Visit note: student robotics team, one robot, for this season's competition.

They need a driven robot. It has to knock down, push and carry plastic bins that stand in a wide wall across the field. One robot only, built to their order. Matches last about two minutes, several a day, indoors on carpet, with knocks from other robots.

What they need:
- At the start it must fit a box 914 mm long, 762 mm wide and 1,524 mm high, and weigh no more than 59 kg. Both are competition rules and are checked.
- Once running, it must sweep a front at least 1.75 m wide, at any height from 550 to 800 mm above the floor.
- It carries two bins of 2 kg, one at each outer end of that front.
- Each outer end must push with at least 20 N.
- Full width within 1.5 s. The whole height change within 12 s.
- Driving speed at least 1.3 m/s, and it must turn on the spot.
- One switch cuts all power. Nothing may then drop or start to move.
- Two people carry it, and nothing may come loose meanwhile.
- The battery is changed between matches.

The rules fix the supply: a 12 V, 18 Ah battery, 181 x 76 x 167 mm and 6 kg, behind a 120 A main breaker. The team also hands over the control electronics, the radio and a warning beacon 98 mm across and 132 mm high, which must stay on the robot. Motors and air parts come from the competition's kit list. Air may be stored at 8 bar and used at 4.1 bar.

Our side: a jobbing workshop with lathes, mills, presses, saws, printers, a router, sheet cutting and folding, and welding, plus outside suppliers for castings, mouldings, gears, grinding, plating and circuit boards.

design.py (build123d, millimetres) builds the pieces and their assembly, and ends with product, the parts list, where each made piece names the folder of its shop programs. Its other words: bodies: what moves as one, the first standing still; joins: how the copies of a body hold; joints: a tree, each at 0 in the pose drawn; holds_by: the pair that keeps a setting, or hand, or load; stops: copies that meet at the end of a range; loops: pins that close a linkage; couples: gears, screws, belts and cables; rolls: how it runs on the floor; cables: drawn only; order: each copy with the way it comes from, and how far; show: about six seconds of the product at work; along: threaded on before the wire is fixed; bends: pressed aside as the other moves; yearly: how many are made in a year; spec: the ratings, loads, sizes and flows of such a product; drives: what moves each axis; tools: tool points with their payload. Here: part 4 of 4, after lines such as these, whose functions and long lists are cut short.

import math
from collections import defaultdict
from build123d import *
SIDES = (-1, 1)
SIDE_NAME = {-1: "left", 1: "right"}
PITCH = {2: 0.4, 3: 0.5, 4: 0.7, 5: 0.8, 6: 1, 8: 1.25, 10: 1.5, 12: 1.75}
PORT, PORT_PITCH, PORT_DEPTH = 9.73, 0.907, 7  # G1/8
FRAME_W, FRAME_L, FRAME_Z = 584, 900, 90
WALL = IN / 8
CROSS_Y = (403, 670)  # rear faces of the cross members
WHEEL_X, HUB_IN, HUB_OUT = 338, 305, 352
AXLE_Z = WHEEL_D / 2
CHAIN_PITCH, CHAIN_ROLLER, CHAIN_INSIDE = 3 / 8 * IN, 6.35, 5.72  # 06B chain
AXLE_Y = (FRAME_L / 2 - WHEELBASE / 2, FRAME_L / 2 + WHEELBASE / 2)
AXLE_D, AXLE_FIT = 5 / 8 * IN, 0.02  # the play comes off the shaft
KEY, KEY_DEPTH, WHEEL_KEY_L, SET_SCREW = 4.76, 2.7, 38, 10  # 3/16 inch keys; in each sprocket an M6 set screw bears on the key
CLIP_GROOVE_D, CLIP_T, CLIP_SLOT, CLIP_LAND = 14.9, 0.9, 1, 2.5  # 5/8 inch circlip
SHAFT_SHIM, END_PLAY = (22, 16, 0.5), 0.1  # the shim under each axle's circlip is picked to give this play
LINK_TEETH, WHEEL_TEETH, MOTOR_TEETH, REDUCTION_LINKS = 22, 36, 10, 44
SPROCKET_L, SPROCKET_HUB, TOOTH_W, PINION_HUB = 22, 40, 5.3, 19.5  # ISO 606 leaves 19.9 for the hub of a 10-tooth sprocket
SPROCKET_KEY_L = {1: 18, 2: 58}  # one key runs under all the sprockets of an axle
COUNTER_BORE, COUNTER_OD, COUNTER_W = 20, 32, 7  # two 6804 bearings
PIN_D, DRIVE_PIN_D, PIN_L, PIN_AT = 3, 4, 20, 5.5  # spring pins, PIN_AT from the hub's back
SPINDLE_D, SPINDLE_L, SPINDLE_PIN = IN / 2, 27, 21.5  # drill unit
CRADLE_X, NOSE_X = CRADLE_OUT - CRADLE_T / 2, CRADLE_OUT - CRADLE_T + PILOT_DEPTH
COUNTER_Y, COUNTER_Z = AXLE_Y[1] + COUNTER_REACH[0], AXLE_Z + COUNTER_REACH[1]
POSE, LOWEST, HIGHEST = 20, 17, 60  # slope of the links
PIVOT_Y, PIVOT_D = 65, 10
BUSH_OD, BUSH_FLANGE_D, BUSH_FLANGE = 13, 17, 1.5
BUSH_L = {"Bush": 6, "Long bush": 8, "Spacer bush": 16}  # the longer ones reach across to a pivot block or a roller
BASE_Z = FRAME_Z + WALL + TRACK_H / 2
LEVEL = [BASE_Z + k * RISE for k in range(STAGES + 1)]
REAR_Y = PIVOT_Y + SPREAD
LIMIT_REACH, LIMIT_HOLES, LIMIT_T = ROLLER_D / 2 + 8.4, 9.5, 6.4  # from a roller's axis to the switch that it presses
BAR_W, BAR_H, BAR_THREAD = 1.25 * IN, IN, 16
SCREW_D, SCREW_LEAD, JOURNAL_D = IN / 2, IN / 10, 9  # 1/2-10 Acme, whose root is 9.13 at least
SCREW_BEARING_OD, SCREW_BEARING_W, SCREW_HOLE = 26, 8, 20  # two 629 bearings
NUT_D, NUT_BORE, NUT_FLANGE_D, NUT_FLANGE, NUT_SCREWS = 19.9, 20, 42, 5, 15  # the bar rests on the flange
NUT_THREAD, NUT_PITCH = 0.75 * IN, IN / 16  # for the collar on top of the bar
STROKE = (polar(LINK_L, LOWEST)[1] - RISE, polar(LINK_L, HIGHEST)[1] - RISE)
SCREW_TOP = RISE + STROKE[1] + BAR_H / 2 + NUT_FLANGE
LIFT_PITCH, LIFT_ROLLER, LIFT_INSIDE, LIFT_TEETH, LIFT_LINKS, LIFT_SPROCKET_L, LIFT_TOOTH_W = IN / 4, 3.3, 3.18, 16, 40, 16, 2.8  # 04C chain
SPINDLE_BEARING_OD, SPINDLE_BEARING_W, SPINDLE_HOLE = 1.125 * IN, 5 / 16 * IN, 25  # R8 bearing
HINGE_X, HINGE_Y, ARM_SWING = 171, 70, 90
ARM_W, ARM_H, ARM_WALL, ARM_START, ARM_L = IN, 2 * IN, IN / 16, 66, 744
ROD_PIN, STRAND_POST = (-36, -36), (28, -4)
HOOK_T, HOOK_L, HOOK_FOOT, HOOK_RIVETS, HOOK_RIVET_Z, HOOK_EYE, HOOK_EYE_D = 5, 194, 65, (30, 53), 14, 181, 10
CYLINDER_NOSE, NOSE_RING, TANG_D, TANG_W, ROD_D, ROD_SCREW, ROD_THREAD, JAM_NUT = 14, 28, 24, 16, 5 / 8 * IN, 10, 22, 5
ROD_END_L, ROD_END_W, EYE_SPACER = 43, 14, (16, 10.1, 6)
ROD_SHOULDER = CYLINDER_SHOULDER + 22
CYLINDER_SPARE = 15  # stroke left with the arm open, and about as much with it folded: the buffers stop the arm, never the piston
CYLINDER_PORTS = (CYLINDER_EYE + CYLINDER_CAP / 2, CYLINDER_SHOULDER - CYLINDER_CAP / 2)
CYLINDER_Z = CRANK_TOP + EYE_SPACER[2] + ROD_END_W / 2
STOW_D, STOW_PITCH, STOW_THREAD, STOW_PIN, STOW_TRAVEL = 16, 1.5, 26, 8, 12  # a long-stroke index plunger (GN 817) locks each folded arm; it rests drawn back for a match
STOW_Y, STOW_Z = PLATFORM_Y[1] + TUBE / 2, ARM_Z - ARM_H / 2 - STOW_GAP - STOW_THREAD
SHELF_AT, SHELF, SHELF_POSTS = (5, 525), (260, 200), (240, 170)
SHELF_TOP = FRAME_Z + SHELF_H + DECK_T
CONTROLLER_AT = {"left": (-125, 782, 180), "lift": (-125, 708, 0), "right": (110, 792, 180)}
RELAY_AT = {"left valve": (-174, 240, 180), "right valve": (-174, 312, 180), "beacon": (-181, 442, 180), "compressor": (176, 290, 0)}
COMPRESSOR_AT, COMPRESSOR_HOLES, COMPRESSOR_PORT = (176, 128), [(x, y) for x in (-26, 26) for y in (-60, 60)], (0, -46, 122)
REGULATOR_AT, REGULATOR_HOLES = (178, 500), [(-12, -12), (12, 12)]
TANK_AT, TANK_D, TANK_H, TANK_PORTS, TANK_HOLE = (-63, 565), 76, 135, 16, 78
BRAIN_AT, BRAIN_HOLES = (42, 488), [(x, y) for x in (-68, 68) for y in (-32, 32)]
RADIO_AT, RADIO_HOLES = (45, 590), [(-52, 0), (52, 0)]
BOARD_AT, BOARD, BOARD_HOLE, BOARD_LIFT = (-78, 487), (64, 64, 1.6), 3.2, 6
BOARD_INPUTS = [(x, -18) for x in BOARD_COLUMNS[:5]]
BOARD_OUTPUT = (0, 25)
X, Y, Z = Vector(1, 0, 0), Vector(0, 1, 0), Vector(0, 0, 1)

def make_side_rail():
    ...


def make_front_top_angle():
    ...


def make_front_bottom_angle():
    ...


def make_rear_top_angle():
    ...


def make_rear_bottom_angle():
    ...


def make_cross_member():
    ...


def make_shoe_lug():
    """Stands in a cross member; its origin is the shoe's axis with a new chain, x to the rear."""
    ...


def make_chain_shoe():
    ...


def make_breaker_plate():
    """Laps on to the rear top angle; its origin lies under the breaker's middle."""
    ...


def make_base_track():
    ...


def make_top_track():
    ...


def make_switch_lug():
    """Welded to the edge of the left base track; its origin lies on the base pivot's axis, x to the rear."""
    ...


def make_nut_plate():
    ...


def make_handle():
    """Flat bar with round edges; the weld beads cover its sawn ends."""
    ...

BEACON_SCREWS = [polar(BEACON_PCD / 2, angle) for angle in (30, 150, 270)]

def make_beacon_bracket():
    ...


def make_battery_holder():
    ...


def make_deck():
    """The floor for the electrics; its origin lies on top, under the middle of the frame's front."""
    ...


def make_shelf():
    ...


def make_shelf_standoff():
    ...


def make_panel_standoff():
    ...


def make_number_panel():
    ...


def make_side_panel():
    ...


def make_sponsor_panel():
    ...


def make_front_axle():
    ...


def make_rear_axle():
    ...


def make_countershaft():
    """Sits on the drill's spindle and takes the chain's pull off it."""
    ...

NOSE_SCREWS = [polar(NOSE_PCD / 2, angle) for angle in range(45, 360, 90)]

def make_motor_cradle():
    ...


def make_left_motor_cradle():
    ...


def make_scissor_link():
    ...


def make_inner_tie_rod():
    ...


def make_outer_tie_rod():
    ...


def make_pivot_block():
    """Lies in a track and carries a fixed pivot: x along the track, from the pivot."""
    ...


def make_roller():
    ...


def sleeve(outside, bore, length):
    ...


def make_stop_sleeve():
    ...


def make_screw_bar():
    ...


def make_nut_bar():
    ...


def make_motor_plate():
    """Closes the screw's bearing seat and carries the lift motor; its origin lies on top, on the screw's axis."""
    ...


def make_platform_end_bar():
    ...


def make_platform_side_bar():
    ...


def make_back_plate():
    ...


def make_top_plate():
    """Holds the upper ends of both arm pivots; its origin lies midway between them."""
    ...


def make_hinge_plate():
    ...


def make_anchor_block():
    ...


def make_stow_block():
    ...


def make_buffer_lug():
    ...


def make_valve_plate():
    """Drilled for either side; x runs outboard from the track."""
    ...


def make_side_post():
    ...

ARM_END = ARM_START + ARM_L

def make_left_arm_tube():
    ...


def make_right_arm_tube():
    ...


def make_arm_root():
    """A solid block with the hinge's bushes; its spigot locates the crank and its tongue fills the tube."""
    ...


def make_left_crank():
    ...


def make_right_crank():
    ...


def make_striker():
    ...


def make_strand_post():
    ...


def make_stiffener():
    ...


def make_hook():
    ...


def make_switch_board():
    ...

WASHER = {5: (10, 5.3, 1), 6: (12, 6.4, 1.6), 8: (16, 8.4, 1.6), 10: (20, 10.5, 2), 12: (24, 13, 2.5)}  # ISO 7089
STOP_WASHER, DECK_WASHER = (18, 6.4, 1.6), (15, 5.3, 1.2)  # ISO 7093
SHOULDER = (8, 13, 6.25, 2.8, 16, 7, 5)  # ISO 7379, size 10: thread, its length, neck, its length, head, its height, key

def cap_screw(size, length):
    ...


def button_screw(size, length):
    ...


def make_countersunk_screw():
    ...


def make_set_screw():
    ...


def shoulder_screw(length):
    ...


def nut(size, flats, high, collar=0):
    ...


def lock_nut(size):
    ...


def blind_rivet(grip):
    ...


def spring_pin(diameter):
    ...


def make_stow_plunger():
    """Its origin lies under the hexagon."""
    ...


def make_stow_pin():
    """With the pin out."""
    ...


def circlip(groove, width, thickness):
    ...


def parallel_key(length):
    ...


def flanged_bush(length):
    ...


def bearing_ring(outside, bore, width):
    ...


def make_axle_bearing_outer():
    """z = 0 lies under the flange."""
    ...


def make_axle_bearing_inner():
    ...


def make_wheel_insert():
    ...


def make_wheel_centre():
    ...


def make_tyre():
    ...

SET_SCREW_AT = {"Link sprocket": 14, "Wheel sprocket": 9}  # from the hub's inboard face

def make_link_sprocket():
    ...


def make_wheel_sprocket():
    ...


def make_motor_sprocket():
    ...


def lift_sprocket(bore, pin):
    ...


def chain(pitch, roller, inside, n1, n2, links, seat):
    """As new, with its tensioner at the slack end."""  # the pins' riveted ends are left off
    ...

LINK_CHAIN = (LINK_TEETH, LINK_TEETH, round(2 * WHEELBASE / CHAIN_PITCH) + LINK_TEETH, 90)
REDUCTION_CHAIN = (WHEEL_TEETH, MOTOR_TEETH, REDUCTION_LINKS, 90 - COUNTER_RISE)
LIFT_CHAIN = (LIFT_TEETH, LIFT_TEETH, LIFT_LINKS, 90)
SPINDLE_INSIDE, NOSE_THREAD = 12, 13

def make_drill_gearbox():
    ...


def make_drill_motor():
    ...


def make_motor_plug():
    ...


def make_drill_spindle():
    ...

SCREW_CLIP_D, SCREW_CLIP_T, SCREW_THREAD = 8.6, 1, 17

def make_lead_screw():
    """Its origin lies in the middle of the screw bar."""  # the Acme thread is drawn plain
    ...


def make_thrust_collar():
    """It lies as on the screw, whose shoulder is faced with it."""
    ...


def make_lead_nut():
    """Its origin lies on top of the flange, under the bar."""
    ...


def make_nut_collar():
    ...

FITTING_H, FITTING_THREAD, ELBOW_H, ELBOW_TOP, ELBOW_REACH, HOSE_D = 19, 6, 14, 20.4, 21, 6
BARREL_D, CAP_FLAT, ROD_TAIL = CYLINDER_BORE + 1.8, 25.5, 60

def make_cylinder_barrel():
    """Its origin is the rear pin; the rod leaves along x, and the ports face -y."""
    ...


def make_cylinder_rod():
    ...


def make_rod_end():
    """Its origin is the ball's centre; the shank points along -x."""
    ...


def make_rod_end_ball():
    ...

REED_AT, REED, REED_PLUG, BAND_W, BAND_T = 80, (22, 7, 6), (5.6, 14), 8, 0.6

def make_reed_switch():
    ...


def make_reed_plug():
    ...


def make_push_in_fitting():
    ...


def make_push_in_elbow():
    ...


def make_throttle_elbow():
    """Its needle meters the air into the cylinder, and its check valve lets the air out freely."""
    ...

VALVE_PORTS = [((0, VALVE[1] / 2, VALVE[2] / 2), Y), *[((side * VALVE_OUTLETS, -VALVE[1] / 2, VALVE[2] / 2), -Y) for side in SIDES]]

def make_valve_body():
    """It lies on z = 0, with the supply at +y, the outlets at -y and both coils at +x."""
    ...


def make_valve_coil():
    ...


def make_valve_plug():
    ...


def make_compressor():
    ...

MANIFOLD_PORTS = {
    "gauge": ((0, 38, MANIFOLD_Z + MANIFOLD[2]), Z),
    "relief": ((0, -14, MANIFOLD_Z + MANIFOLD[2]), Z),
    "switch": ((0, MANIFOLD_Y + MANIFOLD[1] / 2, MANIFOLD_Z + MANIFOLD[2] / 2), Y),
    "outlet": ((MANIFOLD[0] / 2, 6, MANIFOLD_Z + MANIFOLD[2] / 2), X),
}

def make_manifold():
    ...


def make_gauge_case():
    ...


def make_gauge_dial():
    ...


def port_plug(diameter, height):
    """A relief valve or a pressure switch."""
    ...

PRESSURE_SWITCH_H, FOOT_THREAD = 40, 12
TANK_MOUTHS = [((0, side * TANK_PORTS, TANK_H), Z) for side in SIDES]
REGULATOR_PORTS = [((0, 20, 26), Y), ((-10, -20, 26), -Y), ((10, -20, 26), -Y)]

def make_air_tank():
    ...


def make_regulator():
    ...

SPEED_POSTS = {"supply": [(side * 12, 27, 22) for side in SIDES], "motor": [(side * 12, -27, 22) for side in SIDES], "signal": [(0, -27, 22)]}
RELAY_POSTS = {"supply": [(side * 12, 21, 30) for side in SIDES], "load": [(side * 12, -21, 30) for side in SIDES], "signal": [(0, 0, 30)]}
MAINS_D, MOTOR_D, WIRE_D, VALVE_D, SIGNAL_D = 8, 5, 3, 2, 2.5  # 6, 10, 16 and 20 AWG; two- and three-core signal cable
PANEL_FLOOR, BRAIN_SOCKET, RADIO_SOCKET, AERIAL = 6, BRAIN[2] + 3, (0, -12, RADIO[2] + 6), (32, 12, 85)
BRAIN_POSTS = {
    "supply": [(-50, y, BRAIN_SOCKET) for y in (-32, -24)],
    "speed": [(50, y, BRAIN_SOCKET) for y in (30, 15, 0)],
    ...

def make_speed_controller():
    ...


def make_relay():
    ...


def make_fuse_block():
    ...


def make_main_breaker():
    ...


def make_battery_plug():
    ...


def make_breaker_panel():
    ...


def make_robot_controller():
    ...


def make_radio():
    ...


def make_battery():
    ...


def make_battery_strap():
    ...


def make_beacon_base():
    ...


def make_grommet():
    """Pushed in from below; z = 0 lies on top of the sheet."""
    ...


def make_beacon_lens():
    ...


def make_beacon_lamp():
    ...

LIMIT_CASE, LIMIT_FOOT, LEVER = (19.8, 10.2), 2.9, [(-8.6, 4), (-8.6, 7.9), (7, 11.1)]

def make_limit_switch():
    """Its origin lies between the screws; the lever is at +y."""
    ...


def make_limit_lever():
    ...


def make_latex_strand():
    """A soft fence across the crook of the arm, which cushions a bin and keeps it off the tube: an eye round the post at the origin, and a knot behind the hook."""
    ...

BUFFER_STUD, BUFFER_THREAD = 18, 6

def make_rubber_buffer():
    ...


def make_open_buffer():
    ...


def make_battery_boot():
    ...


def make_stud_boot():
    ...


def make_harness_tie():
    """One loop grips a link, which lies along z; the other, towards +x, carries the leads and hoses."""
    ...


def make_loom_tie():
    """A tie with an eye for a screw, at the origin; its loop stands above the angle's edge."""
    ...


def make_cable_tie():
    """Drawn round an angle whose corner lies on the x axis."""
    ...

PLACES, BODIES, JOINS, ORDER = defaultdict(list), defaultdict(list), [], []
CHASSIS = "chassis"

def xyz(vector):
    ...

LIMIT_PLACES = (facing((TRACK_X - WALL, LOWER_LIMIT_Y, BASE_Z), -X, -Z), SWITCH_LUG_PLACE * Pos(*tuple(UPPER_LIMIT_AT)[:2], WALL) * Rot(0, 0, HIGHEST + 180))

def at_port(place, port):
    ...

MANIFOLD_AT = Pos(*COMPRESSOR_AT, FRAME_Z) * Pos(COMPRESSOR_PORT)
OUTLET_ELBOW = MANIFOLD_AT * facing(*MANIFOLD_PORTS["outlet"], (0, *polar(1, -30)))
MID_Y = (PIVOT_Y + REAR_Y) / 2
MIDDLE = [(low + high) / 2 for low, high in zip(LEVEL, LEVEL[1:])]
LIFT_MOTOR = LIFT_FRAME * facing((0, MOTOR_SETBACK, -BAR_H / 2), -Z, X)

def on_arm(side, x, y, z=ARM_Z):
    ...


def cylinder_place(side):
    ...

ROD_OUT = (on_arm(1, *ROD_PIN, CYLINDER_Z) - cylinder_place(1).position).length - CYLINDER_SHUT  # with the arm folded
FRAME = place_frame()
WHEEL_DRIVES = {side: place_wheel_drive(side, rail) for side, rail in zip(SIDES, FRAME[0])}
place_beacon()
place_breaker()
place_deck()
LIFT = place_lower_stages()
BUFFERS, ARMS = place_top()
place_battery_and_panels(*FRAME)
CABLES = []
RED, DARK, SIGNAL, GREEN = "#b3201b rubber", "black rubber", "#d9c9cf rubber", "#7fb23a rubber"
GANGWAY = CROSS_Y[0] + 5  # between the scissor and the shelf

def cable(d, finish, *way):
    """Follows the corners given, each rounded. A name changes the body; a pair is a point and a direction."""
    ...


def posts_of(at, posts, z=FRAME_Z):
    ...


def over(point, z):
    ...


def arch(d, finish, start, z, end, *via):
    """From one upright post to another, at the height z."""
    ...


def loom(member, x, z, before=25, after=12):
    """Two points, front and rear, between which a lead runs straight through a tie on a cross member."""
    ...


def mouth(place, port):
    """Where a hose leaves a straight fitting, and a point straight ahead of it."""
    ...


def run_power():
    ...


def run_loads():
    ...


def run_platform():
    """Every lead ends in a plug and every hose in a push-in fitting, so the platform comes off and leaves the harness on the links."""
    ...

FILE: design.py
def run_signals():
    sockets = {key: posts_of(BRAIN_AT, posts, SHELF_TOP) for key, posts in BRAIN_POSTS.items()}
    top, shelf_front, shelf_rear = SHELF_TOP + BRAIN_SOCKET + 11, SHELF_AT[1] - SHELF[1] / 2 - 4, SHELF_AT[1] + SHELF[1] / 2 + 6
    for k, (socket, at) in enumerate(zip(sockets["speed"], CONTROLLER_AT.values())):
        post, x, y, z = posts_of(at, SPEED_POSTS["signal"])[0], 112 + 4 * k, shelf_rear + 3 * k, 175 + 3 * k
        round_battery = [(-96, post.Y - 45, z)] if post.X > 0 else []
        cable(SIGNAL_D, SIGNAL, socket, over(socket, top), (x, socket.Y + 20, top), (x, y, top), (x, y, z), (-96, y, z), *round_battery, over(post, z), post)
    for k, (socket, (name, at)) in enumerate(zip(sockets["relays"], RELAY_AT.items())):
        post, z = posts_of(at, RELAY_POSTS["signal"])[0], 160 + 3 * k
        x = math.copysign(158 + 3 * k, post.X)
        through = [(math.copysign(130, x), shelf_front, z)] + ([] if name == "beacon" else loom(0, x, 148, after=shelf_front - CROSS_Y[0])[::-1])
        cable(SIGNAL_D, SIGNAL, socket, over(socket, top), (socket.X, shelf_front, top), (socket.X, shelf_front, z), *through, over(post, through[-1][2]), post)
    pads = posts_of(BOARD_AT, [(*pad, BOARD_LIFT + BOARD[2]) for pad in (*BOARD_INPUTS[:3], BOARD_OUTPUT)], SHELF_TOP)
    arch(4, SIGNAL, pads[3], top + 4, sockets["inputs"][0])
    arch(4, DARK, sockets["radio"][0], top + 4, *posts_of(RADIO_AT, [RADIO_SOCKET], SHELF_TOP))

    def from_board(k):
        return [pads[k], over(pads[k], 229 + 3 * k), (pads[k].X, GANGWAY, 229 + 3 * k), (pads[k].X, GANGWAY, 134 + 3 * k)]

    lower, upper = [[(place * Pos(0, -LIMIT_FOOT - 4 - ahead, LIMIT_T / 2)).position for ahead in (0, lead)] for place, lead in zip(LIMIT_PLACES, (9.5, 18))]
    cable(SIGNAL_D, SIGNAL, *from_board(0), (-70, CROSS_Y[0] - 20, 134), (-70, CROSS_Y[0] - 55, 93), (-70, 60, 93), (-80, upper[1].Y - 5, 130), *upper[::-1])
    cable(SIGNAL_D, SIGNAL, *from_board(1), (-60, lower[0].Y + 9.5, 150), (60, lower[0].Y + 9.5, 150), (95, lower[1].Y, BASE_Z), *lower[::-1])
    switch = (at_port(MANIFOLD_AT, MANIFOLD_PORTS["switch"]) * Pos(0, 0, PRESSURE_SWITCH_H)).position
    cable(SIGNAL_D, SIGNAL, pads[2], over(pads[2], 235), (pads[2].X, GANGWAY - 8, 235), (switch.X, GANGWAY - 8, 235), switch + Y * 30, switch)

def run_air():
    outlet = [(OUTLET_ELBOW * Pos(ELBOW_REACH + ahead, 0, ELBOW_H)).position for ahead in (0, 110)]
    (tank_in, tank_out), inlet = [mouth(Pos(*TANK_AT, FRAME_Z), port) for port in TANK_MOUTHS], mouth(Pos(*REGULATOR_AT, FRAME_Z), REGULATOR_PORTS[0])
    y, z = GANGWAY + 6, 190
    cable(HOSE_D, GREEN, *outlet, *loom(0, 192, 147, after=37), (192, CROSS_Y[0] + 37, z), (140, y, z), (TANK_AT[0], y, z), (TANK_AT[0], y, tank_in[1].Z), *tank_in[::-1])
    cable(HOSE_D, GREEN, *tank_out, (TANK_AT[0], 650, tank_out[1].Z - 12), (TANK_AT[0], 650, 140), (inlet[0].X, 650, 140), inlet[1] + Y * 20, inlet[0])


run_power()
run_loads()
run_platform()
run_signals()
run_air()


# ---------------------------------------------------------------- list of pieces

ALLOY, SHEET_ALLOY = "aluminium 6061-T6", "aluminium 5052-H32"
MADE = {
    (ALLOY, "aluminium"): [
        "Side rail", "Front top angle", "Front bottom angle", "Rear top angle", "Rear bottom angle", "Cross member", "Base track", "Shelf standoff",
        "Panel standoff", "Motor cradle", "Scissor link", "Inner tie rod", "Outer tie rod", "Pivot block", "Screw bar", "Nut bar", "Motor plate",
        "Platform end bar", "Platform side bar", "Top track", "Back plate", "Top plate", "Hinge plate", "Anchor block", "Buffer lug", "Valve plate",
        "Nut plate", "Side post", "Left arm tube", "Right arm tube", "Arm root", "Left crank", "Right crank", "Stiffener", "Stop sleeve",
        "Left motor cradle", "Shoe lug", "Switch lug", "Breaker plate", "Stow block",
    ],
    (SHEET_ALLOY, "aluminium"): ["Handle", "Beacon bracket", "Battery holder", "Hook"],
    ("steel C45", "blackened steel"): ["Front axle", "Rear axle", "Countershaft"],
    ("stainless steel 303", "stainless steel"): ["Strand post"],
    ("stainless steel 304", "stainless steel"): ["Striker"],
    ("acetal (POM)", "dark grey plastic"): ["Roller", "Chain shoe"],
    ("PC", "#2a2626 plastic"): ["Deck"],
    ("PC", "clear"): ["Shelf"],
    ("ABS", "white plastic"): ["Number panel", "Side panel", "Sponsor panel"],
    ("FR4", "green plastic"): ["Switch board"],
}


def bought(name, material, finish, grams, *threads, **more):
    return {"bought": name, "material": material, "finish": finish, "grams": grams, **({"threads": list(threads)} if threads else {}), **more}


def thread(male, size, start, way, length, pitch=None):
    return {"male": male, "d": size, "pitch": pitch or PITCH[size], "from": xyz(start), "to": xyz(Vector(start) + way * length)}


def port_thread(point, way):
    return thread(False, PORT, point, -way, PORT_DEPTH, PORT_PITCH)


def set_screw_thread(name):
    return thread(False, 6, (SPROCKET_HUB / 2, 0, SET_SCREW_AT[name]), -X, (SPROCKET_HUB - AXLE_D) / 2)


STUB = thread(True, PORT, (0, 0, 0), -Z, FITTING_THREAD, PORT_PITCH)
WHEEL_SET = "9 x 2 inch wheelchair wheel, with a moulded-in aluminium hub, keyed 5/8 inch bore"
DRILL_SET = "cordless drill motor 12 V 400 W with planetary gearbox, torque clutch and 1/2 inch spindle, 450 rpm"
SCREW_SET = "Acme lead screw 1/2-10 with machined ends, pinned thrust collar, and flanged nut with its collar"
CYLINDER_SET, BEACON_SET = "round air cylinder 2 inch bore x 4 inch stroke, rear eye, magnetic piston, 1200 N at 6 bar", "rotating beacon lamp 12 V 21 W, red"
VALVE_SET = "5/3 air valve, closed centre, with hand override, throttle silencers and keyed plug, G1/8, two coils 12 V 3 W at one end"
GAUGE_SET, STOW_SET = "air gauge 40 mm, 0 to 11 bar, stem G1/8", "index plunger M16x1.5, pin 8, travel 12, with rest position"
AXLE_BEARING, SPINDLE_BEARING = "flanged ball bearing FR10-ZZ, 5/8 x 1-3/8 inch, wide inner ring", "ball bearing R8-ZZ, 1/2 x 1-1/8 inch"
ROD_END_SET, LIMIT_SET = "female rod end M10 x 1.25, bore 10, 14 kN", "lever limit switch 20 x 10 x 6.4, 5 A"
REED_SET = "reed switch 12 V 0.1 A with keyed plug and band clip for a 2 inch cylinder"
BLACK, LATEX = "black plastic", "#e6c52e rubber"

PIECES = {
    **{name: {"folder": name.lower().replace(" ", "_"), "material": material, "finish": finish} for (material, finish), names in MADE.items() for name in names},
    "Wheel centre": bought(WHEEL_SET, "PA6-GF30", BLACK, 460),
    "Wheel insert": bought(WHEEL_SET, "aluminium", "aluminium", 55),
    "Tyre": bought(WHEEL_SET, "rubber", "#35302c rubber", 720),
    "Link sprocket": bought("sprocket 06B, 22 teeth, keyed 5/8 inch bore, tapped M6", "steel", "blackened steel", 260, set_screw_thread("Link sprocket")),
    "Wheel sprocket": bought("sprocket 06B, 36 teeth, hub on both sides, keyed 5/8 inch bore, tapped M6", "steel", "blackened steel", 660, set_screw_thread("Wheel sprocket")),
    "Motor sprocket": bought("sprocket 06B, 10 teeth, 1/2 inch bore, pinned", "steel", "blackened steel", 44),
    "Spindle sprocket": bought("sprocket 04C, 16 teeth, 1/2 inch bore, pinned", "steel", "blackened steel", 37),
    "Screw sprocket": bought("sprocket 04C, 16 teeth, 9 mm bore, pinned", "steel", "blackened steel", 45),
    "Link chain": bought(f"roller chain 06B-1, simplex, {LINK_CHAIN[2]} pitches, with connecting link", "steel", "blackened steel", 620),
    "Reduction chain": bought(f"roller chain 06B-1, simplex, {REDUCTION_LINKS} pitches, with connecting link", "steel", "blackened steel", 172),
    "Lift chain": bought(f"roller chain 04C-1, simplex, {LIFT_LINKS} pitches, with connecting link", "steel", "blackened steel", 38),
    "Drill gearbox": bought(DRILL_SET, "PA6-GF30", "dark grey plastic", 400, *[thread(False, 4, (*p, 0), -Z, NOSE_THREAD) for p in NOSE_SCREWS]),
    "Drill motor": bought(DRILL_SET, "steel", "zinc steel", 420),
    "Drill spindle": bought(DRILL_SET, "steel", "steel", 38),
    "Motor plug": bought("keyed two-pole motor plug for 6.3 and 4.8 mm tabs, 12 V 40 A", "rubber", "black rubber", 6),
    "Lead screw": bought(SCREW_SET, "steel", "#6b5f55 paint", 290, thread(False, 6, (0, 0, SCREW_TOP), -Z, SCREW_THREAD)),
    "Thrust collar": bought(SCREW_SET, "steel", "blackened steel", 9),
    "Lead nut": bought(SCREW_SET, "acetal (POM)", BLACK, 16, thread(True, NUT_THREAD, (0, 0, BAR_H - 0.5), Z, NUT_FLANGE + 0.5, NUT_PITCH)),
    "Nut collar": bought(SCREW_SET, "acetal (POM)", BLACK, 8, thread(False, NUT_THREAD, (0, 0, 0), Z, NUT_FLANGE, NUT_PITCH)),
    "Axle bearing outer ring": bought(AXLE_BEARING, "bearing steel", "steel", 30),
    "Axle bearing inner ring": bought(AXLE_BEARING, "bearing steel", "steel", 12),
    "Spindle bearing outer ring": bought(SPINDLE_BEARING, "bearing steel", "steel", 16),
    "Spindle bearing inner ring": bought(SPINDLE_BEARING, "bearing steel", "steel", 6),
    "Screw bearing outer ring": {"bought": "BEARING 629"},
    "Screw bearing inner ring": {"bought": "BEARING 629"},
    "Counter bearing outer ring": {"bought": "BEARING 6804"},
    "Counter bearing inner ring": {"bought": "BEARING 6804"},
    **{name: bought(f"flanged sintered bush 10 x 13 x {n + BUSH_FLANGE}, flange 17 x 1.5", "sintered bronze", "bronze", round(1.4 + 0.37 * n, 1)) for name, n in BUSH_L.items()},
    "Cylinder barrel": bought(CYLINDER_SET, "stainless steel", "stainless steel", 700, *[port_thread((x, -CAP_FLAT, 0), -Y) for x in CYLINDER_PORTS]),
    "Cylinder rod": bought(CYLINDER_SET, "stainless steel", "chrome", 330, thread(True, ROD_SCREW, (ROD_SHOULDER, 0, 0), X, ROD_THREAD, 1.25)),
    "Rod end": bought(ROD_END_SET, "steel", "zinc steel", 55, thread(False, ROD_SCREW, (-ROD_END_L, 0, 0), X, 20, 1.25)),
    "Rod end ball": bought(ROD_END_SET, "bearing steel", "chrome", 17),
    "Reed switch": bought(REED_SET, "PBT-GF30", BLACK, 5),
    "Reed plug": bought(REED_SET, "PBT-GF30", BLACK, 1),
    "Reed switch band": bought(REED_SET, "stainless steel", "stainless steel", 6, flexible=True),
    "Valve body": bought(VALVE_SET, "aluminium", "aluminium", 66, *[port_thread(*port) for port in VALVE_PORTS]),
    "Valve coil": bought(VALVE_SET, "PA6", BLACK, 70),
    "Valve plug": bought(VALVE_SET, "PA6", BLACK, 8),
    "Compressor": bought("air compressor 12 V 120 W, 8 bar, with check valve", "aluminium", "black paint", 2200, port_thread(COMPRESSOR_PORT, Z)),
    "Manifold": bought("brass manifold, five ways G1/8", "brass", "brass", 210, STUB, *[port_thread(*port) for port in MANIFOLD_PORTS.values()]),
    "Gauge case": bought(GAUGE_SET, "steel", "black paint", 70, STUB),
    "Gauge dial": bought(GAUGE_SET, "aluminium", "white paint", 2),
    "Relief valve": bought("relief valve G1/8, 8.3 bar, with vent cock", "brass", "brass", 26, STUB),
    "Pressure switch": bought("pressure switch G1/8, opens at 7.9 bar, 12 V 1 A", "brass", "brass", 70, STUB),
    "Air tank": bought("air tank 0.5 litre, 17 bar, two ports G1/8", "aluminium", "black paint", 430, thread(False, 5, (0, 0, 0), Z, FOOT_THREAD), *[port_thread(*port) for port in TANK_MOUTHS]),
    "Regulator": bought(
        "air regulator G1/8, set to 4.1 bar, two outlets", "zinc", BLACK, 190,
        *[thread(False, 5, (*p, 0), Z, FOOT_THREAD) for p in REGULATOR_HOLES], *[port_thread(*port) for port in REGULATOR_PORTS],
    ),
    "Push-in fitting": bought("push-in pneumatic fitting G1/8, 6 mm tube, straight, 10 bar", "brass", "brass", 14, STUB),
    "Push-in elbow": bought("push-in elbow G1/8, 6 mm tube, swivelling, 10 bar", "brass", "nickel", 13, STUB),
    "Throttle elbow": bought("push-in elbow G1/8, 6 mm tube, swivelling, with meter-in one-way throttle and lock nut, 10 bar", "brass", "nickel", 18, STUB),
    "Speed controller": bought("speed controller Victor 883, 12 V 60 A, with fan", "ABS", BLACK, 115),
    "Relay": bought("relay module Spike, 12 V 20 A, fused", "ABS", "#23305e plastic", 55),
    "Fuse block": bought("fuse block 12 V with four 40 A breakers and return bar", "PBT-GF30", BLACK, 350),
    "Main breaker": bought("main breaker and stop switch 12 V 120 A", "bakelite", BLACK, 180),
    "Battery plug": bought("battery connector pair SB50, 12 V 120 A peak", "PC", "#b3201b plastic", 85),
    "Breaker panel": bought("fuse panel 12 V with eight 20 A breakers and return bar", "PBT-GF30", BLACK, 400),
    "Robot controller": bought("robot controller IFI 2003, 12 V 0.5 A", "ABS", "#3b3634 plastic", 480),
    "Radio": bought("radio modem 900 MHz, 12 V 0.2 A, with aerial", "ABS", BLACK, 200),
    "Battery": bought("sealed lead-acid battery 12 V 18 Ah", "ABS", BLACK, 6000),
    "Battery strap": bought("hook-and-loop strap 25 x 900", "webbing", "black fabric", 22, flexible=True),
    "Beacon base": bought(BEACON_SET, "ABS", "#5a1512 plastic", 520, *[thread(False, 4, (*p, 0), Z, 15) for p in BEACON_SCREWS]),
    "Beacon lens": bought(BEACON_SET, "PC", "#a00806 clear", 80),
    "Beacon lamp": bought(BEACON_SET, "glass", "#ffd9a0 glow", 10),
    "Limit switch": bought(LIMIT_SET, "PBT-GF30", BLACK, 1.6),
    "Limit switch lever": bought(LIMIT_SET, "stainless spring steel 301", "stainless steel", 0.15, flexible=True),
    "Latex strand": bought("latex tubing 8 x 1.6, 650 long unstretched, knotted", "rubber", LATEX, 24),
    "Rubber buffer": bought("rubber buffer 20 x 20, one stud M6 x 18", "rubber", "black rubber", 14, thread(True, 6, (0, 0, 0), -Z, BUFFER_STUD)),
    "Open buffer": bought("rubber buffer 25 x 15, steel foot tapped M6", "rubber", "black rubber", 16, thread(False, 6, (0, 0, 0), Z, BUFFER_THREAD)),
    "Stow plunger": bought(STOW_SET, "steel", "zinc steel", 35, thread(True, STOW_D, (0, 0, -STOW_PITCH), -Z, STOW_THREAD - STOW_PITCH, STOW_PITCH)),
    "Stow pin": bought(STOW_SET, "steel", BLACK, 37),
    "Loom tie": bought("cable tie 4.8 x 200 with an eye for M4, nylon, 220 N", "PA6", BLACK, 1.5, flexible=True),
    "Cable tie": bought("cable tie 7.6 x 200, nylon, 540 N", "PA6", "#e9dfc0 plastic", 3, flexible=True),
    "Harness tie": bought("double-loop cable tie 4.8 x 300, nylon, 220 N", "PA6", BLACK, 2, flexible=True),
    "Grommet": bought("push-in rubber grommet for a 16 mm hole in 3 mm sheet, bore 11", "rubber", "black rubber", 1.5),
    "Battery boot": bought("insulating boot for a 12 mm battery terminal", "rubber", "black rubber", 3),
    "Stud boot": bought("insulating boot for a 10 mm stud terminal", "rubber", "#b3201b rubber", 2),
    "Shaft shim": bought("shim washer DIN 988 16 x 22 x 0.5", "steel", "steel", 0.7),
    "Rod end shim": bought("round steel spacer for M10, 16 x 6", "steel", "zinc steel", 5.7),
    "Spring pin": bought("slotted spring pin ISO 8752 3 x 20, heavy duty, 6.32 kN", "spring steel", "blackened steel", 0.7, flexible=True),
    "Drive pin": bought("slotted spring pin ISO 8752 4 x 20, heavy duty, 11.24 kN", "spring steel", "blackened steel", 1.2, flexible=True),
    "Shaft circlip": bought("shaft circlip 5100-62 for 5/8 inch", "spring steel", "blackened steel", 0.8),
    "Journal circlip": bought("shaft circlip DIN 471 9 x 1, groove 8.6 x 1.1", "spring steel", "blackened steel", 0.4),
    "Board spacer": bought("round spacer M3 x 6, bore 3.2, outside 6, nylon", "PA6", "white plastic", 0.14),
    "Blind rivet 4.8x10": bought("blind rivet 4.8 x 10, dome, aluminium, grip 4 to 6", "aluminium", "aluminium", 1.2, set=True),
    "Blind rivet 4.8x12": bought("blind rivet 4.8 x 12, dome, aluminium, grip 6 to 8", "aluminium", "aluminium", 1.4, set=True),
    "Stop washer": bought("large or penny washer ISO7093 M6, 18 x 1.6, zinc steel", "steel", "zinc steel", 2.8),
    "Deck washer": bought("large or penny washer ISO7093 M5, 15 x 1.2, zinc steel", "steel", "zinc steel", 1.5),
    "Jam nut": {"bought": "ISO4035 M10x1.25"},
    **{f"Key {n}": bought(f"parallel key 3/16 x 3/16 inch x {n}, round ends", "steel C45", "steel", 0.17 * n) for n in (*SPROCKET_KEY_L.values(), WHEEL_KEY_L)},
}
STANDARDS = {"Cap screw": "ISO4762", "Button screw": "ISO7380", "Countersunk screw": "ISO10642", "Lock nut": "ISO10511", "Set screw": "ISO4026", "Washer": "ISO7089"}
for piece in [name for name in PLACES if name not in PIECES]:
    kind, _, size = piece.rpartition(" ")
    if kind in STANDARDS:
        PIECES[piece] = {"bought": f"{STANDARDS[kind]} {size}", "finish": "zinc steel"}
    else:
        across, long = map(int, size.split("x"))
        metric, reach, _, neck = SHOULDER[:4]
        PIECES[piece] = bought(
            f"shoulder screw {across} x {long}, M{metric}, ISO 7379, 12.9, with locking patch", "alloy steel 12.9", "zinc steel",
            round(0.0062 * across**2 * (long + 23), 1), thread(True, metric, (0, 0, -neck), -Z, reach - neck),
        )


def copies(piece, shape):
    return [place * shape for place in PLACES[piece]]


if __name__ == "__main__":
    assembly = Compound(children=[
        *copies("Side rail", make_side_rail()),  # Side rail
        *copies("Front top angle", make_front_top_angle()),  # Front top angle
        *copies("Front bottom angle", make_front_bottom_angle()),  # Front bottom angle
        *copies("Rear top angle", make_rear_top_angle()),  # Rear top angle
        *copies("Rear bottom angle", make_rear_bottom_angle()),  # Rear bottom angle
        *copies("Cross member", make_cross_member()),  # Cross member
        *copies("Base track", make_base_track()),  # Base track
        *copies("Switch lug", make_switch_lug()),  # Switch lug
        *copies("Shoe lug", make_shoe_lug()),  # Shoe lug
        *copies("Chain shoe", make_chain_shoe()),  # Chain shoe
        *copies("Breaker plate", make_breaker_plate()),  # Breaker plate
        *copies("Nut plate", make_nut_plate()),  # Nut plate
        *copies("Handle", make_handle()),  # Handle
        *copies("Beacon bracket", make_beacon_bracket()),  # Beacon bracket
        *copies("Battery holder", make_battery_holder()),  # Battery holder
        *copies("Deck", make_deck()),  # Deck
        *copies("Shelf", make_shelf()),  # Shelf
        *copies("Shelf standoff", make_shelf_standoff()),  # Shelf standoff
        *copies("Panel standoff", make_panel_standoff()),  # Panel standoff
        *copies("Number panel", make_number_panel()),  # Number panel
        *copies("Side panel", make_side_panel()),  # Side panel
        *copies("Sponsor panel", make_sponsor_panel()),  # Sponsor panel
        *copies("Front axle", make_front_axle()),  # Front axle
        *copies("Rear axle", make_rear_axle()),  # Rear axle
        *copies("Countershaft", make_countershaft()),  # Countershaft
        *copies("Motor cradle", make_motor_cradle()),  # Motor cradle
        *copies("Left motor cradle", make_left_motor_cradle()),  # Left motor cradle
        *copies("Scissor link", make_scissor_link()),  # Scissor link
        *copies("Inner tie rod", make_inner_tie_rod()),  # Inner tie rod
        *copies("Outer tie rod", make_outer_tie_rod()),  # Outer tie rod
        *copies("Pivot block", make_pivot_block()),  # Pivot block
        *copies("Roller", make_roller()),  # Roller
        *copies("Stop sleeve", make_stop_sleeve()),  # Stop sleeve
        *copies("Screw bar", make_screw_bar()),  # Screw bar
        *copies("Nut bar", make_nut_bar()),  # Nut bar
        *copies("Motor plate", make_motor_plate()),  # Motor plate
        *copies("Platform end bar", make_platform_end_bar()),  # Platform end bar
        *copies("Platform side bar", make_platform_side_bar()),  # Platform side bar
        *copies("Top track", make_top_track()),  # Top track
        *copies("Back plate", make_back_plate()),  # Back plate
        *copies("Top plate", make_top_plate()),  # Top plate
        *copies("Hinge plate", make_hinge_plate()),  # Hinge plate
        *copies("Anchor block", make_anchor_block()),  # Anchor block
        *copies("Buffer lug", make_buffer_lug()),  # Buffer lug
        *copies("Valve plate", make_valve_plate()),  # Valve plate
        *copies("Side post", make_side_post()),  # Side post
        *copies("Left arm tube", make_left_arm_tube()),  # Left arm tube
        *copies("Right arm tube", make_right_arm_tube()),  # Right arm tube
        *copies("Arm root", make_arm_root()),  # Arm root
        *copies("Left crank", make_left_crank()),  # Left crank
        *copies("Right crank", make_right_crank()),  # Right crank
        *copies("Striker", make_striker()),  # Striker
        *copies("Strand post", make_strand_post()),  # Strand post
        *copies("Stiffener", make_stiffener()),  # Stiffener
        *copies("Hook", make_hook()),  # Hook
        *copies("Switch board", make_switch_board()),  # Switch board
        *copies("Wheel centre", make_wheel_centre()),  # Wheel centre
        *copies("Wheel insert", make_wheel_insert()),  # Wheel insert
        *copies("Tyre", make_tyre()),  # Tyre
        *copies("Link sprocket", make_link_sprocket()),  # Link sprocket
        *copies("Wheel sprocket", make_wheel_sprocket()),  # Wheel sprocket
        *copies("Motor sprocket", make_motor_sprocket()),  # Motor sprocket
        *copies("Drill gearbox", make_drill_gearbox()),  # Drill gearbox
        *copies("Drill motor", make_drill_motor()),  # Drill motor
        *copies("Drill spindle", make_drill_spindle()),  # Drill spindle
        *copies("Motor plug", make_motor_plug()),  # Motor plug
        *copies("Lead screw", make_lead_screw()),  # Lead screw
        *copies("Lead nut", make_lead_nut()),  # Lead nut
        *copies("Nut collar", make_nut_collar()),  # Nut collar
        *copies("Thrust collar", make_thrust_collar()),  # Thrust collar
        *copies("Bush", flanged_bush(BUSH_L["Bush"])),  # Bush
        *copies("Long bush", flanged_bush(BUSH_L["Long bush"])),  # Long bush
        *copies("Spacer bush", flanged_bush(BUSH_L["Spacer bush"])),  # Spacer bush
        *copies("Cylinder barrel", make_cylinder_barrel()),  # Cylinder barrel
        *copies("Cylinder rod", make_cylinder_rod()),  # Cylinder rod
        *copies("Rod end", make_rod_end()),  # Rod end
        *copies("Rod end ball", make_rod_end_ball()),  # Rod end ball
        *copies("Reed switch", make_reed_switch()),  # Reed switch
        *copies("Reed plug", make_reed_plug()),  # Reed plug
        *copies("Valve body", make_valve_body()),  # Valve body
        *copies("Valve coil", make_valve_coil()),  # Valve coil
        *copies("Valve plug", make_valve_plug()),  # Valve plug
        *copies("Compressor", make_compressor()),  # Compressor
        *copies("Manifold", make_manifold()),  # Manifold
        *copies("Gauge case", make_gauge_case()),  # Gauge case
        *copies("Gauge dial", make_gauge_dial()),  # Gauge dial
        *copies("Air tank", make_air_tank()),  # Air tank
        *copies("Regulator", make_regulator()),  # Regulator
        *copies("Speed controller", make_speed_controller()),  # Speed controller
        *copies("Relay", make_relay()),  # Relay
        *copies("Fuse block", make_fuse_block()),  # Fuse block
        *copies("Main breaker", make_main_breaker()),  # Main breaker
        *copies("Battery plug", make_battery_plug()),  # Battery plug
        *copies("Breaker panel", make_breaker_panel()),  # Breaker panel
        *copies("Robot controller", make_robot_controller()),  # Robot controller
        *copies("Radio", make_radio()),  # Radio
        *copies("Battery", make_battery()),  # Battery
        *copies("Battery strap", make_battery_strap()),  # Battery strap
        *copies("Beacon base", make_beacon_base()),  # Beacon base
        *copies("Beacon lens", make_beacon_lens()),  # Beacon lens
        *copies("Beacon lamp", make_beacon_lamp()),  # Beacon lamp
        *copies("Limit switch", make_limit_switch()),  # Limit switch
        *copies("Latex strand", make_latex_strand()),  # Latex strand
        *copies("Rubber buffer", make_rubber_buffer()),  # Rubber buffer
        *copies("Open buffer", make_open_buffer()),  # Open buffer
        *copies("Stow pin", make_stow_pin()),  # Stow pin
        *copies("Stow plunger", make_stow_plunger()),  # Stow plunger
        *copies("Stow block", make_stow_block()),  # Stow block
        *copies("Loom tie", make_loom_tie()),  # Loom tie
        *copies("Cable tie", make_cable_tie()),  # Cable tie
        *copies("Harness tie", make_harness_tie()),  # Harness tie
        *copies("Grommet", make_grommet()),  # Grommet
        *copies("Battery boot", make_battery_boot()),  # Battery boot
        *copies("Stud boot", make_stud_boot()),  # Stud boot
        *copies("Spring pin", spring_pin(PIN_D)),  # Spring pin
        *copies("Drive pin", spring_pin(DRIVE_PIN_D)),  # Drive pin
        *copies("Limit switch lever", make_limit_lever()),  # Limit switch lever
        *copies("Push-in fitting", make_push_in_fitting()),  # Push-in fitting
        *copies("Push-in elbow", make_push_in_elbow()),  # Push-in elbow
        *copies("Throttle elbow", make_throttle_elbow()),  # Throttle elbow
        *copies("Reed switch band", sleeve(BARREL_D + 2 * BAND_T, BARREL_D, BAND_W)),  # Reed switch band
        *copies("Relief valve", port_plug(12, 24)),  # Relief valve
        *copies("Pressure switch", port_plug(24, PRESSURE_SWITCH_H)),  # Pressure switch
        *copies("Link chain", chain(CHAIN_PITCH, CHAIN_ROLLER, CHAIN_INSIDE, *LINK_CHAIN)),  # Link chain
        *copies("Reduction chain", chain(CHAIN_PITCH, CHAIN_ROLLER, CHAIN_INSIDE, *REDUCTION_CHAIN)),  # Reduction chain
        *copies("Lift chain", chain(LIFT_PITCH, LIFT_ROLLER, LIFT_INSIDE, *LIFT_CHAIN)),  # Lift chain
        *copies("Spindle sprocket", lift_sprocket(SPINDLE_D, DRIVE_PIN_D)),  # Spindle sprocket
        *copies("Screw sprocket", lift_sprocket(JOURNAL_D, PIN_D)),  # Screw sprocket
        *copies("Axle bearing outer ring", make_axle_bearing_outer()),  # Axle bearing outer ring
        *copies("Axle bearing inner ring", make_axle_bearing_inner()),  # Axle bearing inner ring
        *copies("Screw bearing outer ring", bearing_ring(SCREW_BEARING_OD, 14.7, SCREW_BEARING_W)),  # Screw bearing outer ring
        *copies("Screw bearing inner ring", sleeve(14.4, JOURNAL_D, SCREW_BEARING_W)),  # Screw bearing inner ring
        *copies("Counter bearing outer ring", bearing_ring(COUNTER_OD, 24.1, COUNTER_W)),  # Counter bearing outer ring
        *copies("Counter bearing inner ring", sleeve(23.8, COUNTER_BORE, COUNTER_W)),  # Counter bearing inner ring
        *copies("Spindle bearing outer ring", bearing_ring(SPINDLE_BEARING_OD, 17.8, SPINDLE_BEARING_W)),  # Spindle bearing outer ring
        *copies("Spindle bearing inner ring", sleeve(17.5, SPINDLE_D, SPINDLE_BEARING_W)),  # Spindle bearing inner ring
        *copies("Shaft circlip", circlip(CLIP_GROOVE_D, 2.2, CLIP_T)),  # Shaft circlip
        *copies("Journal circlip", circlip(SCREW_CLIP_D, 1.8, SCREW_CLIP_T)),  # Journal circlip
        *copies("Key 18", parallel_key(SPROCKET_KEY_L[1])),  # Key 18
        *copies("Key 58", parallel_key(SPROCKET_KEY_L[2])),  # Key 58
        *copies("Key 38", parallel_key(WHEEL_KEY_L)),  # Key 38
        *copies("Board spacer", sleeve(6, 3.2, BOARD_LIFT)),  # Board spacer
        *copies("Blind rivet 4.8x10", blind_rivet(WALL + ARM_WALL)),  # Blind rivet 4.8x10
        *copies("Blind rivet 4.8x12", blind_rivet(HOOK_T + ARM_WALL)),  # Blind rivet 4.8x12
        *copies("Countersunk screw M6x20", make_countersunk_screw()),  # Countersunk screw M6x20
        *copies("Set screw M6x10", make_set_screw()),  # Set screw M6x10
        *copies("Cap screw M2x12", cap_screw(2, 12)),  # Cap screw M2x12
        *copies("Cap screw M3x20", cap_screw(3, 20)),  # Cap screw M3x20
        *copies("Cap screw M3x30", cap_screw(3, 30)),  # Cap screw M3x30
        *copies("Cap screw M4x10", cap_screw(4, 10)),  # Cap screw M4x10
        *copies("Cap screw M4x12", cap_screw(4, 12)),  # Cap screw M4x12
        *copies("Cap screw M4x16", cap_screw(4, 16)),  # Cap screw M4x16
        *copies("Cap screw M4x20", cap_screw(4, 20)),  # Cap screw M4x20
        *copies("Cap screw M4x50", cap_screw(4, 50)),  # Cap screw M4x50
        *copies("Cap screw M5x16", cap_screw(5, 16)),  # Cap screw M5x16
        *copies("Cap screw M5x20", cap_screw(5, 20)),  # Cap screw M5x20
        *copies("Cap screw M6x25", cap_screw(6, 25)),  # Cap screw M6x25
        *copies("Button screw M5x20", button_screw(5, 20)),  # Button screw M5x20
        *copies("Button screw M6x16", button_screw(6, 16)),  # Button screw M6x16
        *copies("Button screw M6x20", button_screw(6, 20)),  # Button screw M6x20
        *copies("Button screw M6x25", button_screw(6, 25)),  # Button screw M6x25
        *copies("Button screw M6x30", button_screw(6, 30)),  # Button screw M6x30
        *copies("Button screw M6x35", button_screw(6, 35)),  # Button screw M6x35
        *copies("Button screw M6x40", button_screw(6, 40)),  # Button screw M6x40
        *copies("Button screw M8x25", button_screw(8, 25)),  # Button screw M8x25
        *copies("Button screw M10x30", button_screw(10, 30)),  # Button screw M10x30
        *copies("Button screw M10x60", button_screw(10, 60)),  # Button screw M10x60
        *copies("Shoulder screw 10x12", shoulder_screw(12)),  # Shoulder screw 10x12
        *copies("Shoulder screw 10x16", shoulder_screw(16)),  # Shoulder screw 10x16
        *copies("Shoulder screw 10x20", shoulder_screw(20)),  # Shoulder screw 10x20
        *copies("Shoulder screw 10x30", shoulder_screw(30)),  # Shoulder screw 10x30
        *copies("Shoulder screw 10x70", shoulder_screw(70)),  # Shoulder screw 10x70
        *copies("Lock nut M3", lock_nut(3)),  # Lock nut M3
        *copies("Lock nut M4", lock_nut(4)),  # Lock nut M4
        *copies("Lock nut M5", lock_nut(5)),  # Lock nut M5
        *copies("Lock nut M6", lock_nut(6)),  # Lock nut M6
        *copies("Lock nut M8", lock_nut(8)),  # Lock nut M8
        *copies("Lock nut M12", lock_nut(12)),  # Lock nut M12
        *copies("Jam nut", nut(ROD_SCREW, 16, JAM_NUT)),  # Jam nut
        *copies("Shaft shim", sleeve(*SHAFT_SHIM)),  # Shaft shim
        *copies("Rod end shim", sleeve(*EYE_SPACER)),  # Rod end shim
        *copies("Stop washer", sleeve(*STOP_WASHER)),  # Stop washer
        *copies("Deck washer", sleeve(*DECK_WASHER)),  # Deck washer
        *copies("Washer M5", sleeve(*WASHER[5])),  # Washer M5
        *copies("Washer M6", sleeve(*WASHER[6])),  # Washer M6
        *copies("Washer M8", sleeve(*WASHER[8])),  # Washer M8
        *copies("Washer M10", sleeve(*WASHER[10])),  # Washer M10
        *copies("Washer M12", sleeve(*WASHER[12])),  # Washer M12
    ])


def hinge(moves, on, at, axis=X, limits=None, name=None):
    return {"name": name or moves, "type": "hinge", "on": on, "moves": moves, "at": xyz(at), "axis": xyz(axis), **({"range": list(limits)} if limits else {})}


def loop(first, second, at, axis=X, **more):
    return {"between": [first, second], "at": xyz(at), "axis": xyz(axis), **more}


TILT = (LOWEST - POSE - 0.1, HIGHEST - POSE + 0.1)  # of the links, from their slope as drawn
FOLD = [2 * angle for angle in TILT]

product = {
    "name": "FRC team 834 competition robot, 2003",
    "yearly": 1,
    "pieces": PIECES,
    "bodies": dict(BODIES),
    "joins": JOINS,
    "joints": [
        *[hinge(f"{SIDE_NAME[side]} {end} wheel", CHASSIS, (side * WHEEL_X, y, AXLE_Z)) for side in SIDES for end, y in zip(("front", "rear"), AXLE_Y)],
        *[hinge(f"{SIDE_NAME[side]} countershaft", CHASSIS, (side * CRADLE_X, COUNTER_Y, COUNTER_Z)) for side in SIDES],
        hinge("outer links 1", CHASSIS, (0, PIVOT_Y, LEVEL[0]), X, TILT),
        hinge("inner links 1", "outer links 1", (0, MID_Y, MIDDLE[0]), -X, FOLD),
        hinge("screw bar", "inner links 1", (0, PIVOT_Y, LEVEL[1]), X, TILT),
        {"name": "lift", "type": "slide", "on": "screw bar", "moves": "nut bar", "at": [0, PIVOT_Y, LEVEL[2]], "axis": xyz(Z), "range": list(STROKE)},
        hinge("lead screw", "screw bar", (0, PIVOT_Y, LEVEL[1]), Z),
        hinge("lift spindle", "screw bar", LIFT_MOTOR.position, Z),
        hinge("outer links 2", "screw bar", (0, PIVOT_Y, LEVEL[1]), X, TILT),
        hinge("inner links 2", "outer links 1", (0, REAR_Y, LEVEL[1]), -X, FOLD),
        hinge("outer links 3", "nut bar", (0, PIVOT_Y, LEVEL[2]), X, TILT),
        hinge("inner links 3", "outer links 2", (0, REAR_Y, LEVEL[2]), -X, FOLD),
        hinge("platform", "inner links 3", (0, PIVOT_Y, LEVEL[3]), X, TILT),
        *[hinge(f"{SIDE_NAME[side]} arm", "platform", on_arm(side, 0, 0), -side * Z, (0, ARM_SWING)) for side in SIDES],
        *[hinge(f"{SIDE_NAME[side]} barrel", "platform", cylinder_place(side).position, side * Z, (-3, 1)) for side in SIDES],
        *[{
            "name": f"{SIDE_NAME[side]} rod", "type": "slide", "on": f"{SIDE_NAME[side]} barrel", "moves": f"{SIDE_NAME[side]} rod",
            "at": xyz(cylinder_place(side).position), "axis": xyz(cylinder_place(side).x_axis.direction), "range": [CYLINDER_SPARE - ROD_OUT, 0],
        } for side in SIDES],
        *[{
            "name": f"{SIDE_NAME[side]} stow pin", "type": "slide", "on": "platform", "moves": f"{SIDE_NAME[side]} stow pin",
            "at": [side * HINGE_X, STOW_Y, STOW_Z], "axis": xyz(Z), "range": [0, STOW_TRAVEL], "holds_by": ARMS[side]["plunger"],
        } for side in SIDES],
    ],
    "loops": [
        loop(CHASSIS, "inner links 1", (0, REAR_Y, LEVEL[0]), type="slot", along=xyz(Y)),
        loop("outer links 2", "inner links 2", (0, MID_Y, MIDDLE[1])),
        loop("inner links 2", "nut bar", (0, PIVOT_Y, LEVEL[2])),
        loop("outer links 3", "inner links 3", (0, MID_Y, MIDDLE[2])),
        loop("platform", "outer links 3", (0, REAR_Y, LEVEL[3]), type="slot", along=xyz(Y)),
        *[loop(f"{SIDE_NAME[side]} rod", f"{SIDE_NAME[side]} arm", on_arm(side, *ROD_PIN, CYLINDER_Z), Z) for side in SIDES],
    ],

    "couples": [*WHEEL_DRIVES[-1]["couples"], *WHEEL_DRIVES[1]["couples"], *LIFT["couples"]],
    "stops": [
        *LIFT["stops"],
        *[{"joint": f"{SIDE_NAME[side]} arm", "at": at, "between": list(pair)} for side in SIDES for at, pair in zip((0, ARM_SWING), zip(ARMS[side]["stopped by"], BUFFERS[side]))],
    ],
    "bends": LIFT["bends"],
    "rolls": {"along": xyz(-Y), "wheels": [*WHEEL_DRIVES[-1]["wheels"], *WHEEL_DRIVES[1]["wheels"]]},
    "drives": [
        # 8.7 N m at 40 A on the spindle, times 36/10; the tyres slip at about that. The clutch is set to slip at 16.7 N m, which is the peak.
        *[{"joint": f"{SIDE_NAME[side]} rear wheel", "by": WHEEL_DRIVES[side]["by"], "rated": 29, "peak": 60, "speed": 750} for side in SIDES],
        # The clutch is set to slip at 2.4 N m, which is the peak, so that the screw's stops bear no more.
        {"joint": "lift", "by": LIFT["by"], "rated": 1000, "peak": 1500, "speed": 19},
        # At 4.1 bar, less a tenth for the seals: rated is the least, 675 N on 34 mm with the arm open, which holds 28 N at the hook; peak is the most, at half the swing.
        # Above that the arm gives way on its air, which spares the scissor.
        *[{"joint": f"{SIDE_NAME[side]} arm", "by": ARMS[side]["by"], "rated": 23, "peak": 37, "speed": 90} for side in SIDES],
    ],
    "tools": [{"on": ARMS[side]["hook"], "at": xyz(on_arm(side, ARM_W / 2 + HOOK_L / 2, ARM_END)), "payload_kg": 2} for side in SIDES],
    # Supply: a 12 V 18 Ah battery feeds the SB50 plug and the 120 A main breaker, which is also the stop button and cuts
    #   every drive, then the fuse block; 6 AWG. Each load has its own return, and the frame carries no current.
    # 12 V, 4 x 40 A, from the fuse block, 10 AWG: the breaker panel, and a Victor 883 (60 A, with its own fan and brake jumper)
    #   for each of the left, right and lift drill motors, the lift's pair up the first stage. The lift's screw locks itself.
    # 12 V, 20 A each, from the breaker panel, 16 AWG: the robot controller (0.5 A), which feeds the radio over its serial
    #   lead, and four Spike relays, for the compressor (10 A), the beacon (1.8 A) and each valve (two coils of 0.25 A, one on
    #   each output, with a common return, behind a 3 A fuse in the relay, 20 AWG up the scissor).
    # Signals from the robot controller: a three-core pulse lead to each Victor and a three-core lead to each Spike.
    # 5 V, 10 mA, from the controller's input port: the switch board, which takes the lower and upper limit switches, the
    #   pressure switch and each cylinder's reed switch on two-core leads, and sets the autonomous program.
    # Air: compressor, 8 bar manifold with gauge, relief valve and pressure switch, tank, 4.1 bar regulator, a 6 mm hose up
    #   the scissor to each 5/3 valve, and two hoses from there to its arm's cylinder. With the power off, the valves
    #   centre and shut all their ports, to hold each arm on its trapped air, still to be tested. For carrying or service the arms are folded and
    #   their stow pins let in; the cock on the relief valve and the valves' overrides then let the air out.
    #   A vented cylinder has no air for the exhaust throttles to brake, so a throttle at each port meters the air in as well.
    "cables": CABLES,
    "order": ORDER,
    "show": [
        {"light": True, "seconds": 0.3},
        {"move": {"roll": 400}, "seconds": 1.2},
        {"move": {"lift": STROKE[1] - 5}, "seconds": 1.6},
        {"move": {"left arm": ARM_SWING, "right arm": ARM_SWING}, "seconds": 1},
        {"move": {"roll": 800}, "seconds": 1},
        {"move": {"left arm": 0, "right arm": 0}, "seconds": 0.8},
        {"move": {"lift": 0}, "seconds": 1.2},
    ],
    "spec": {"grams": 50000, "volts": 12},
}
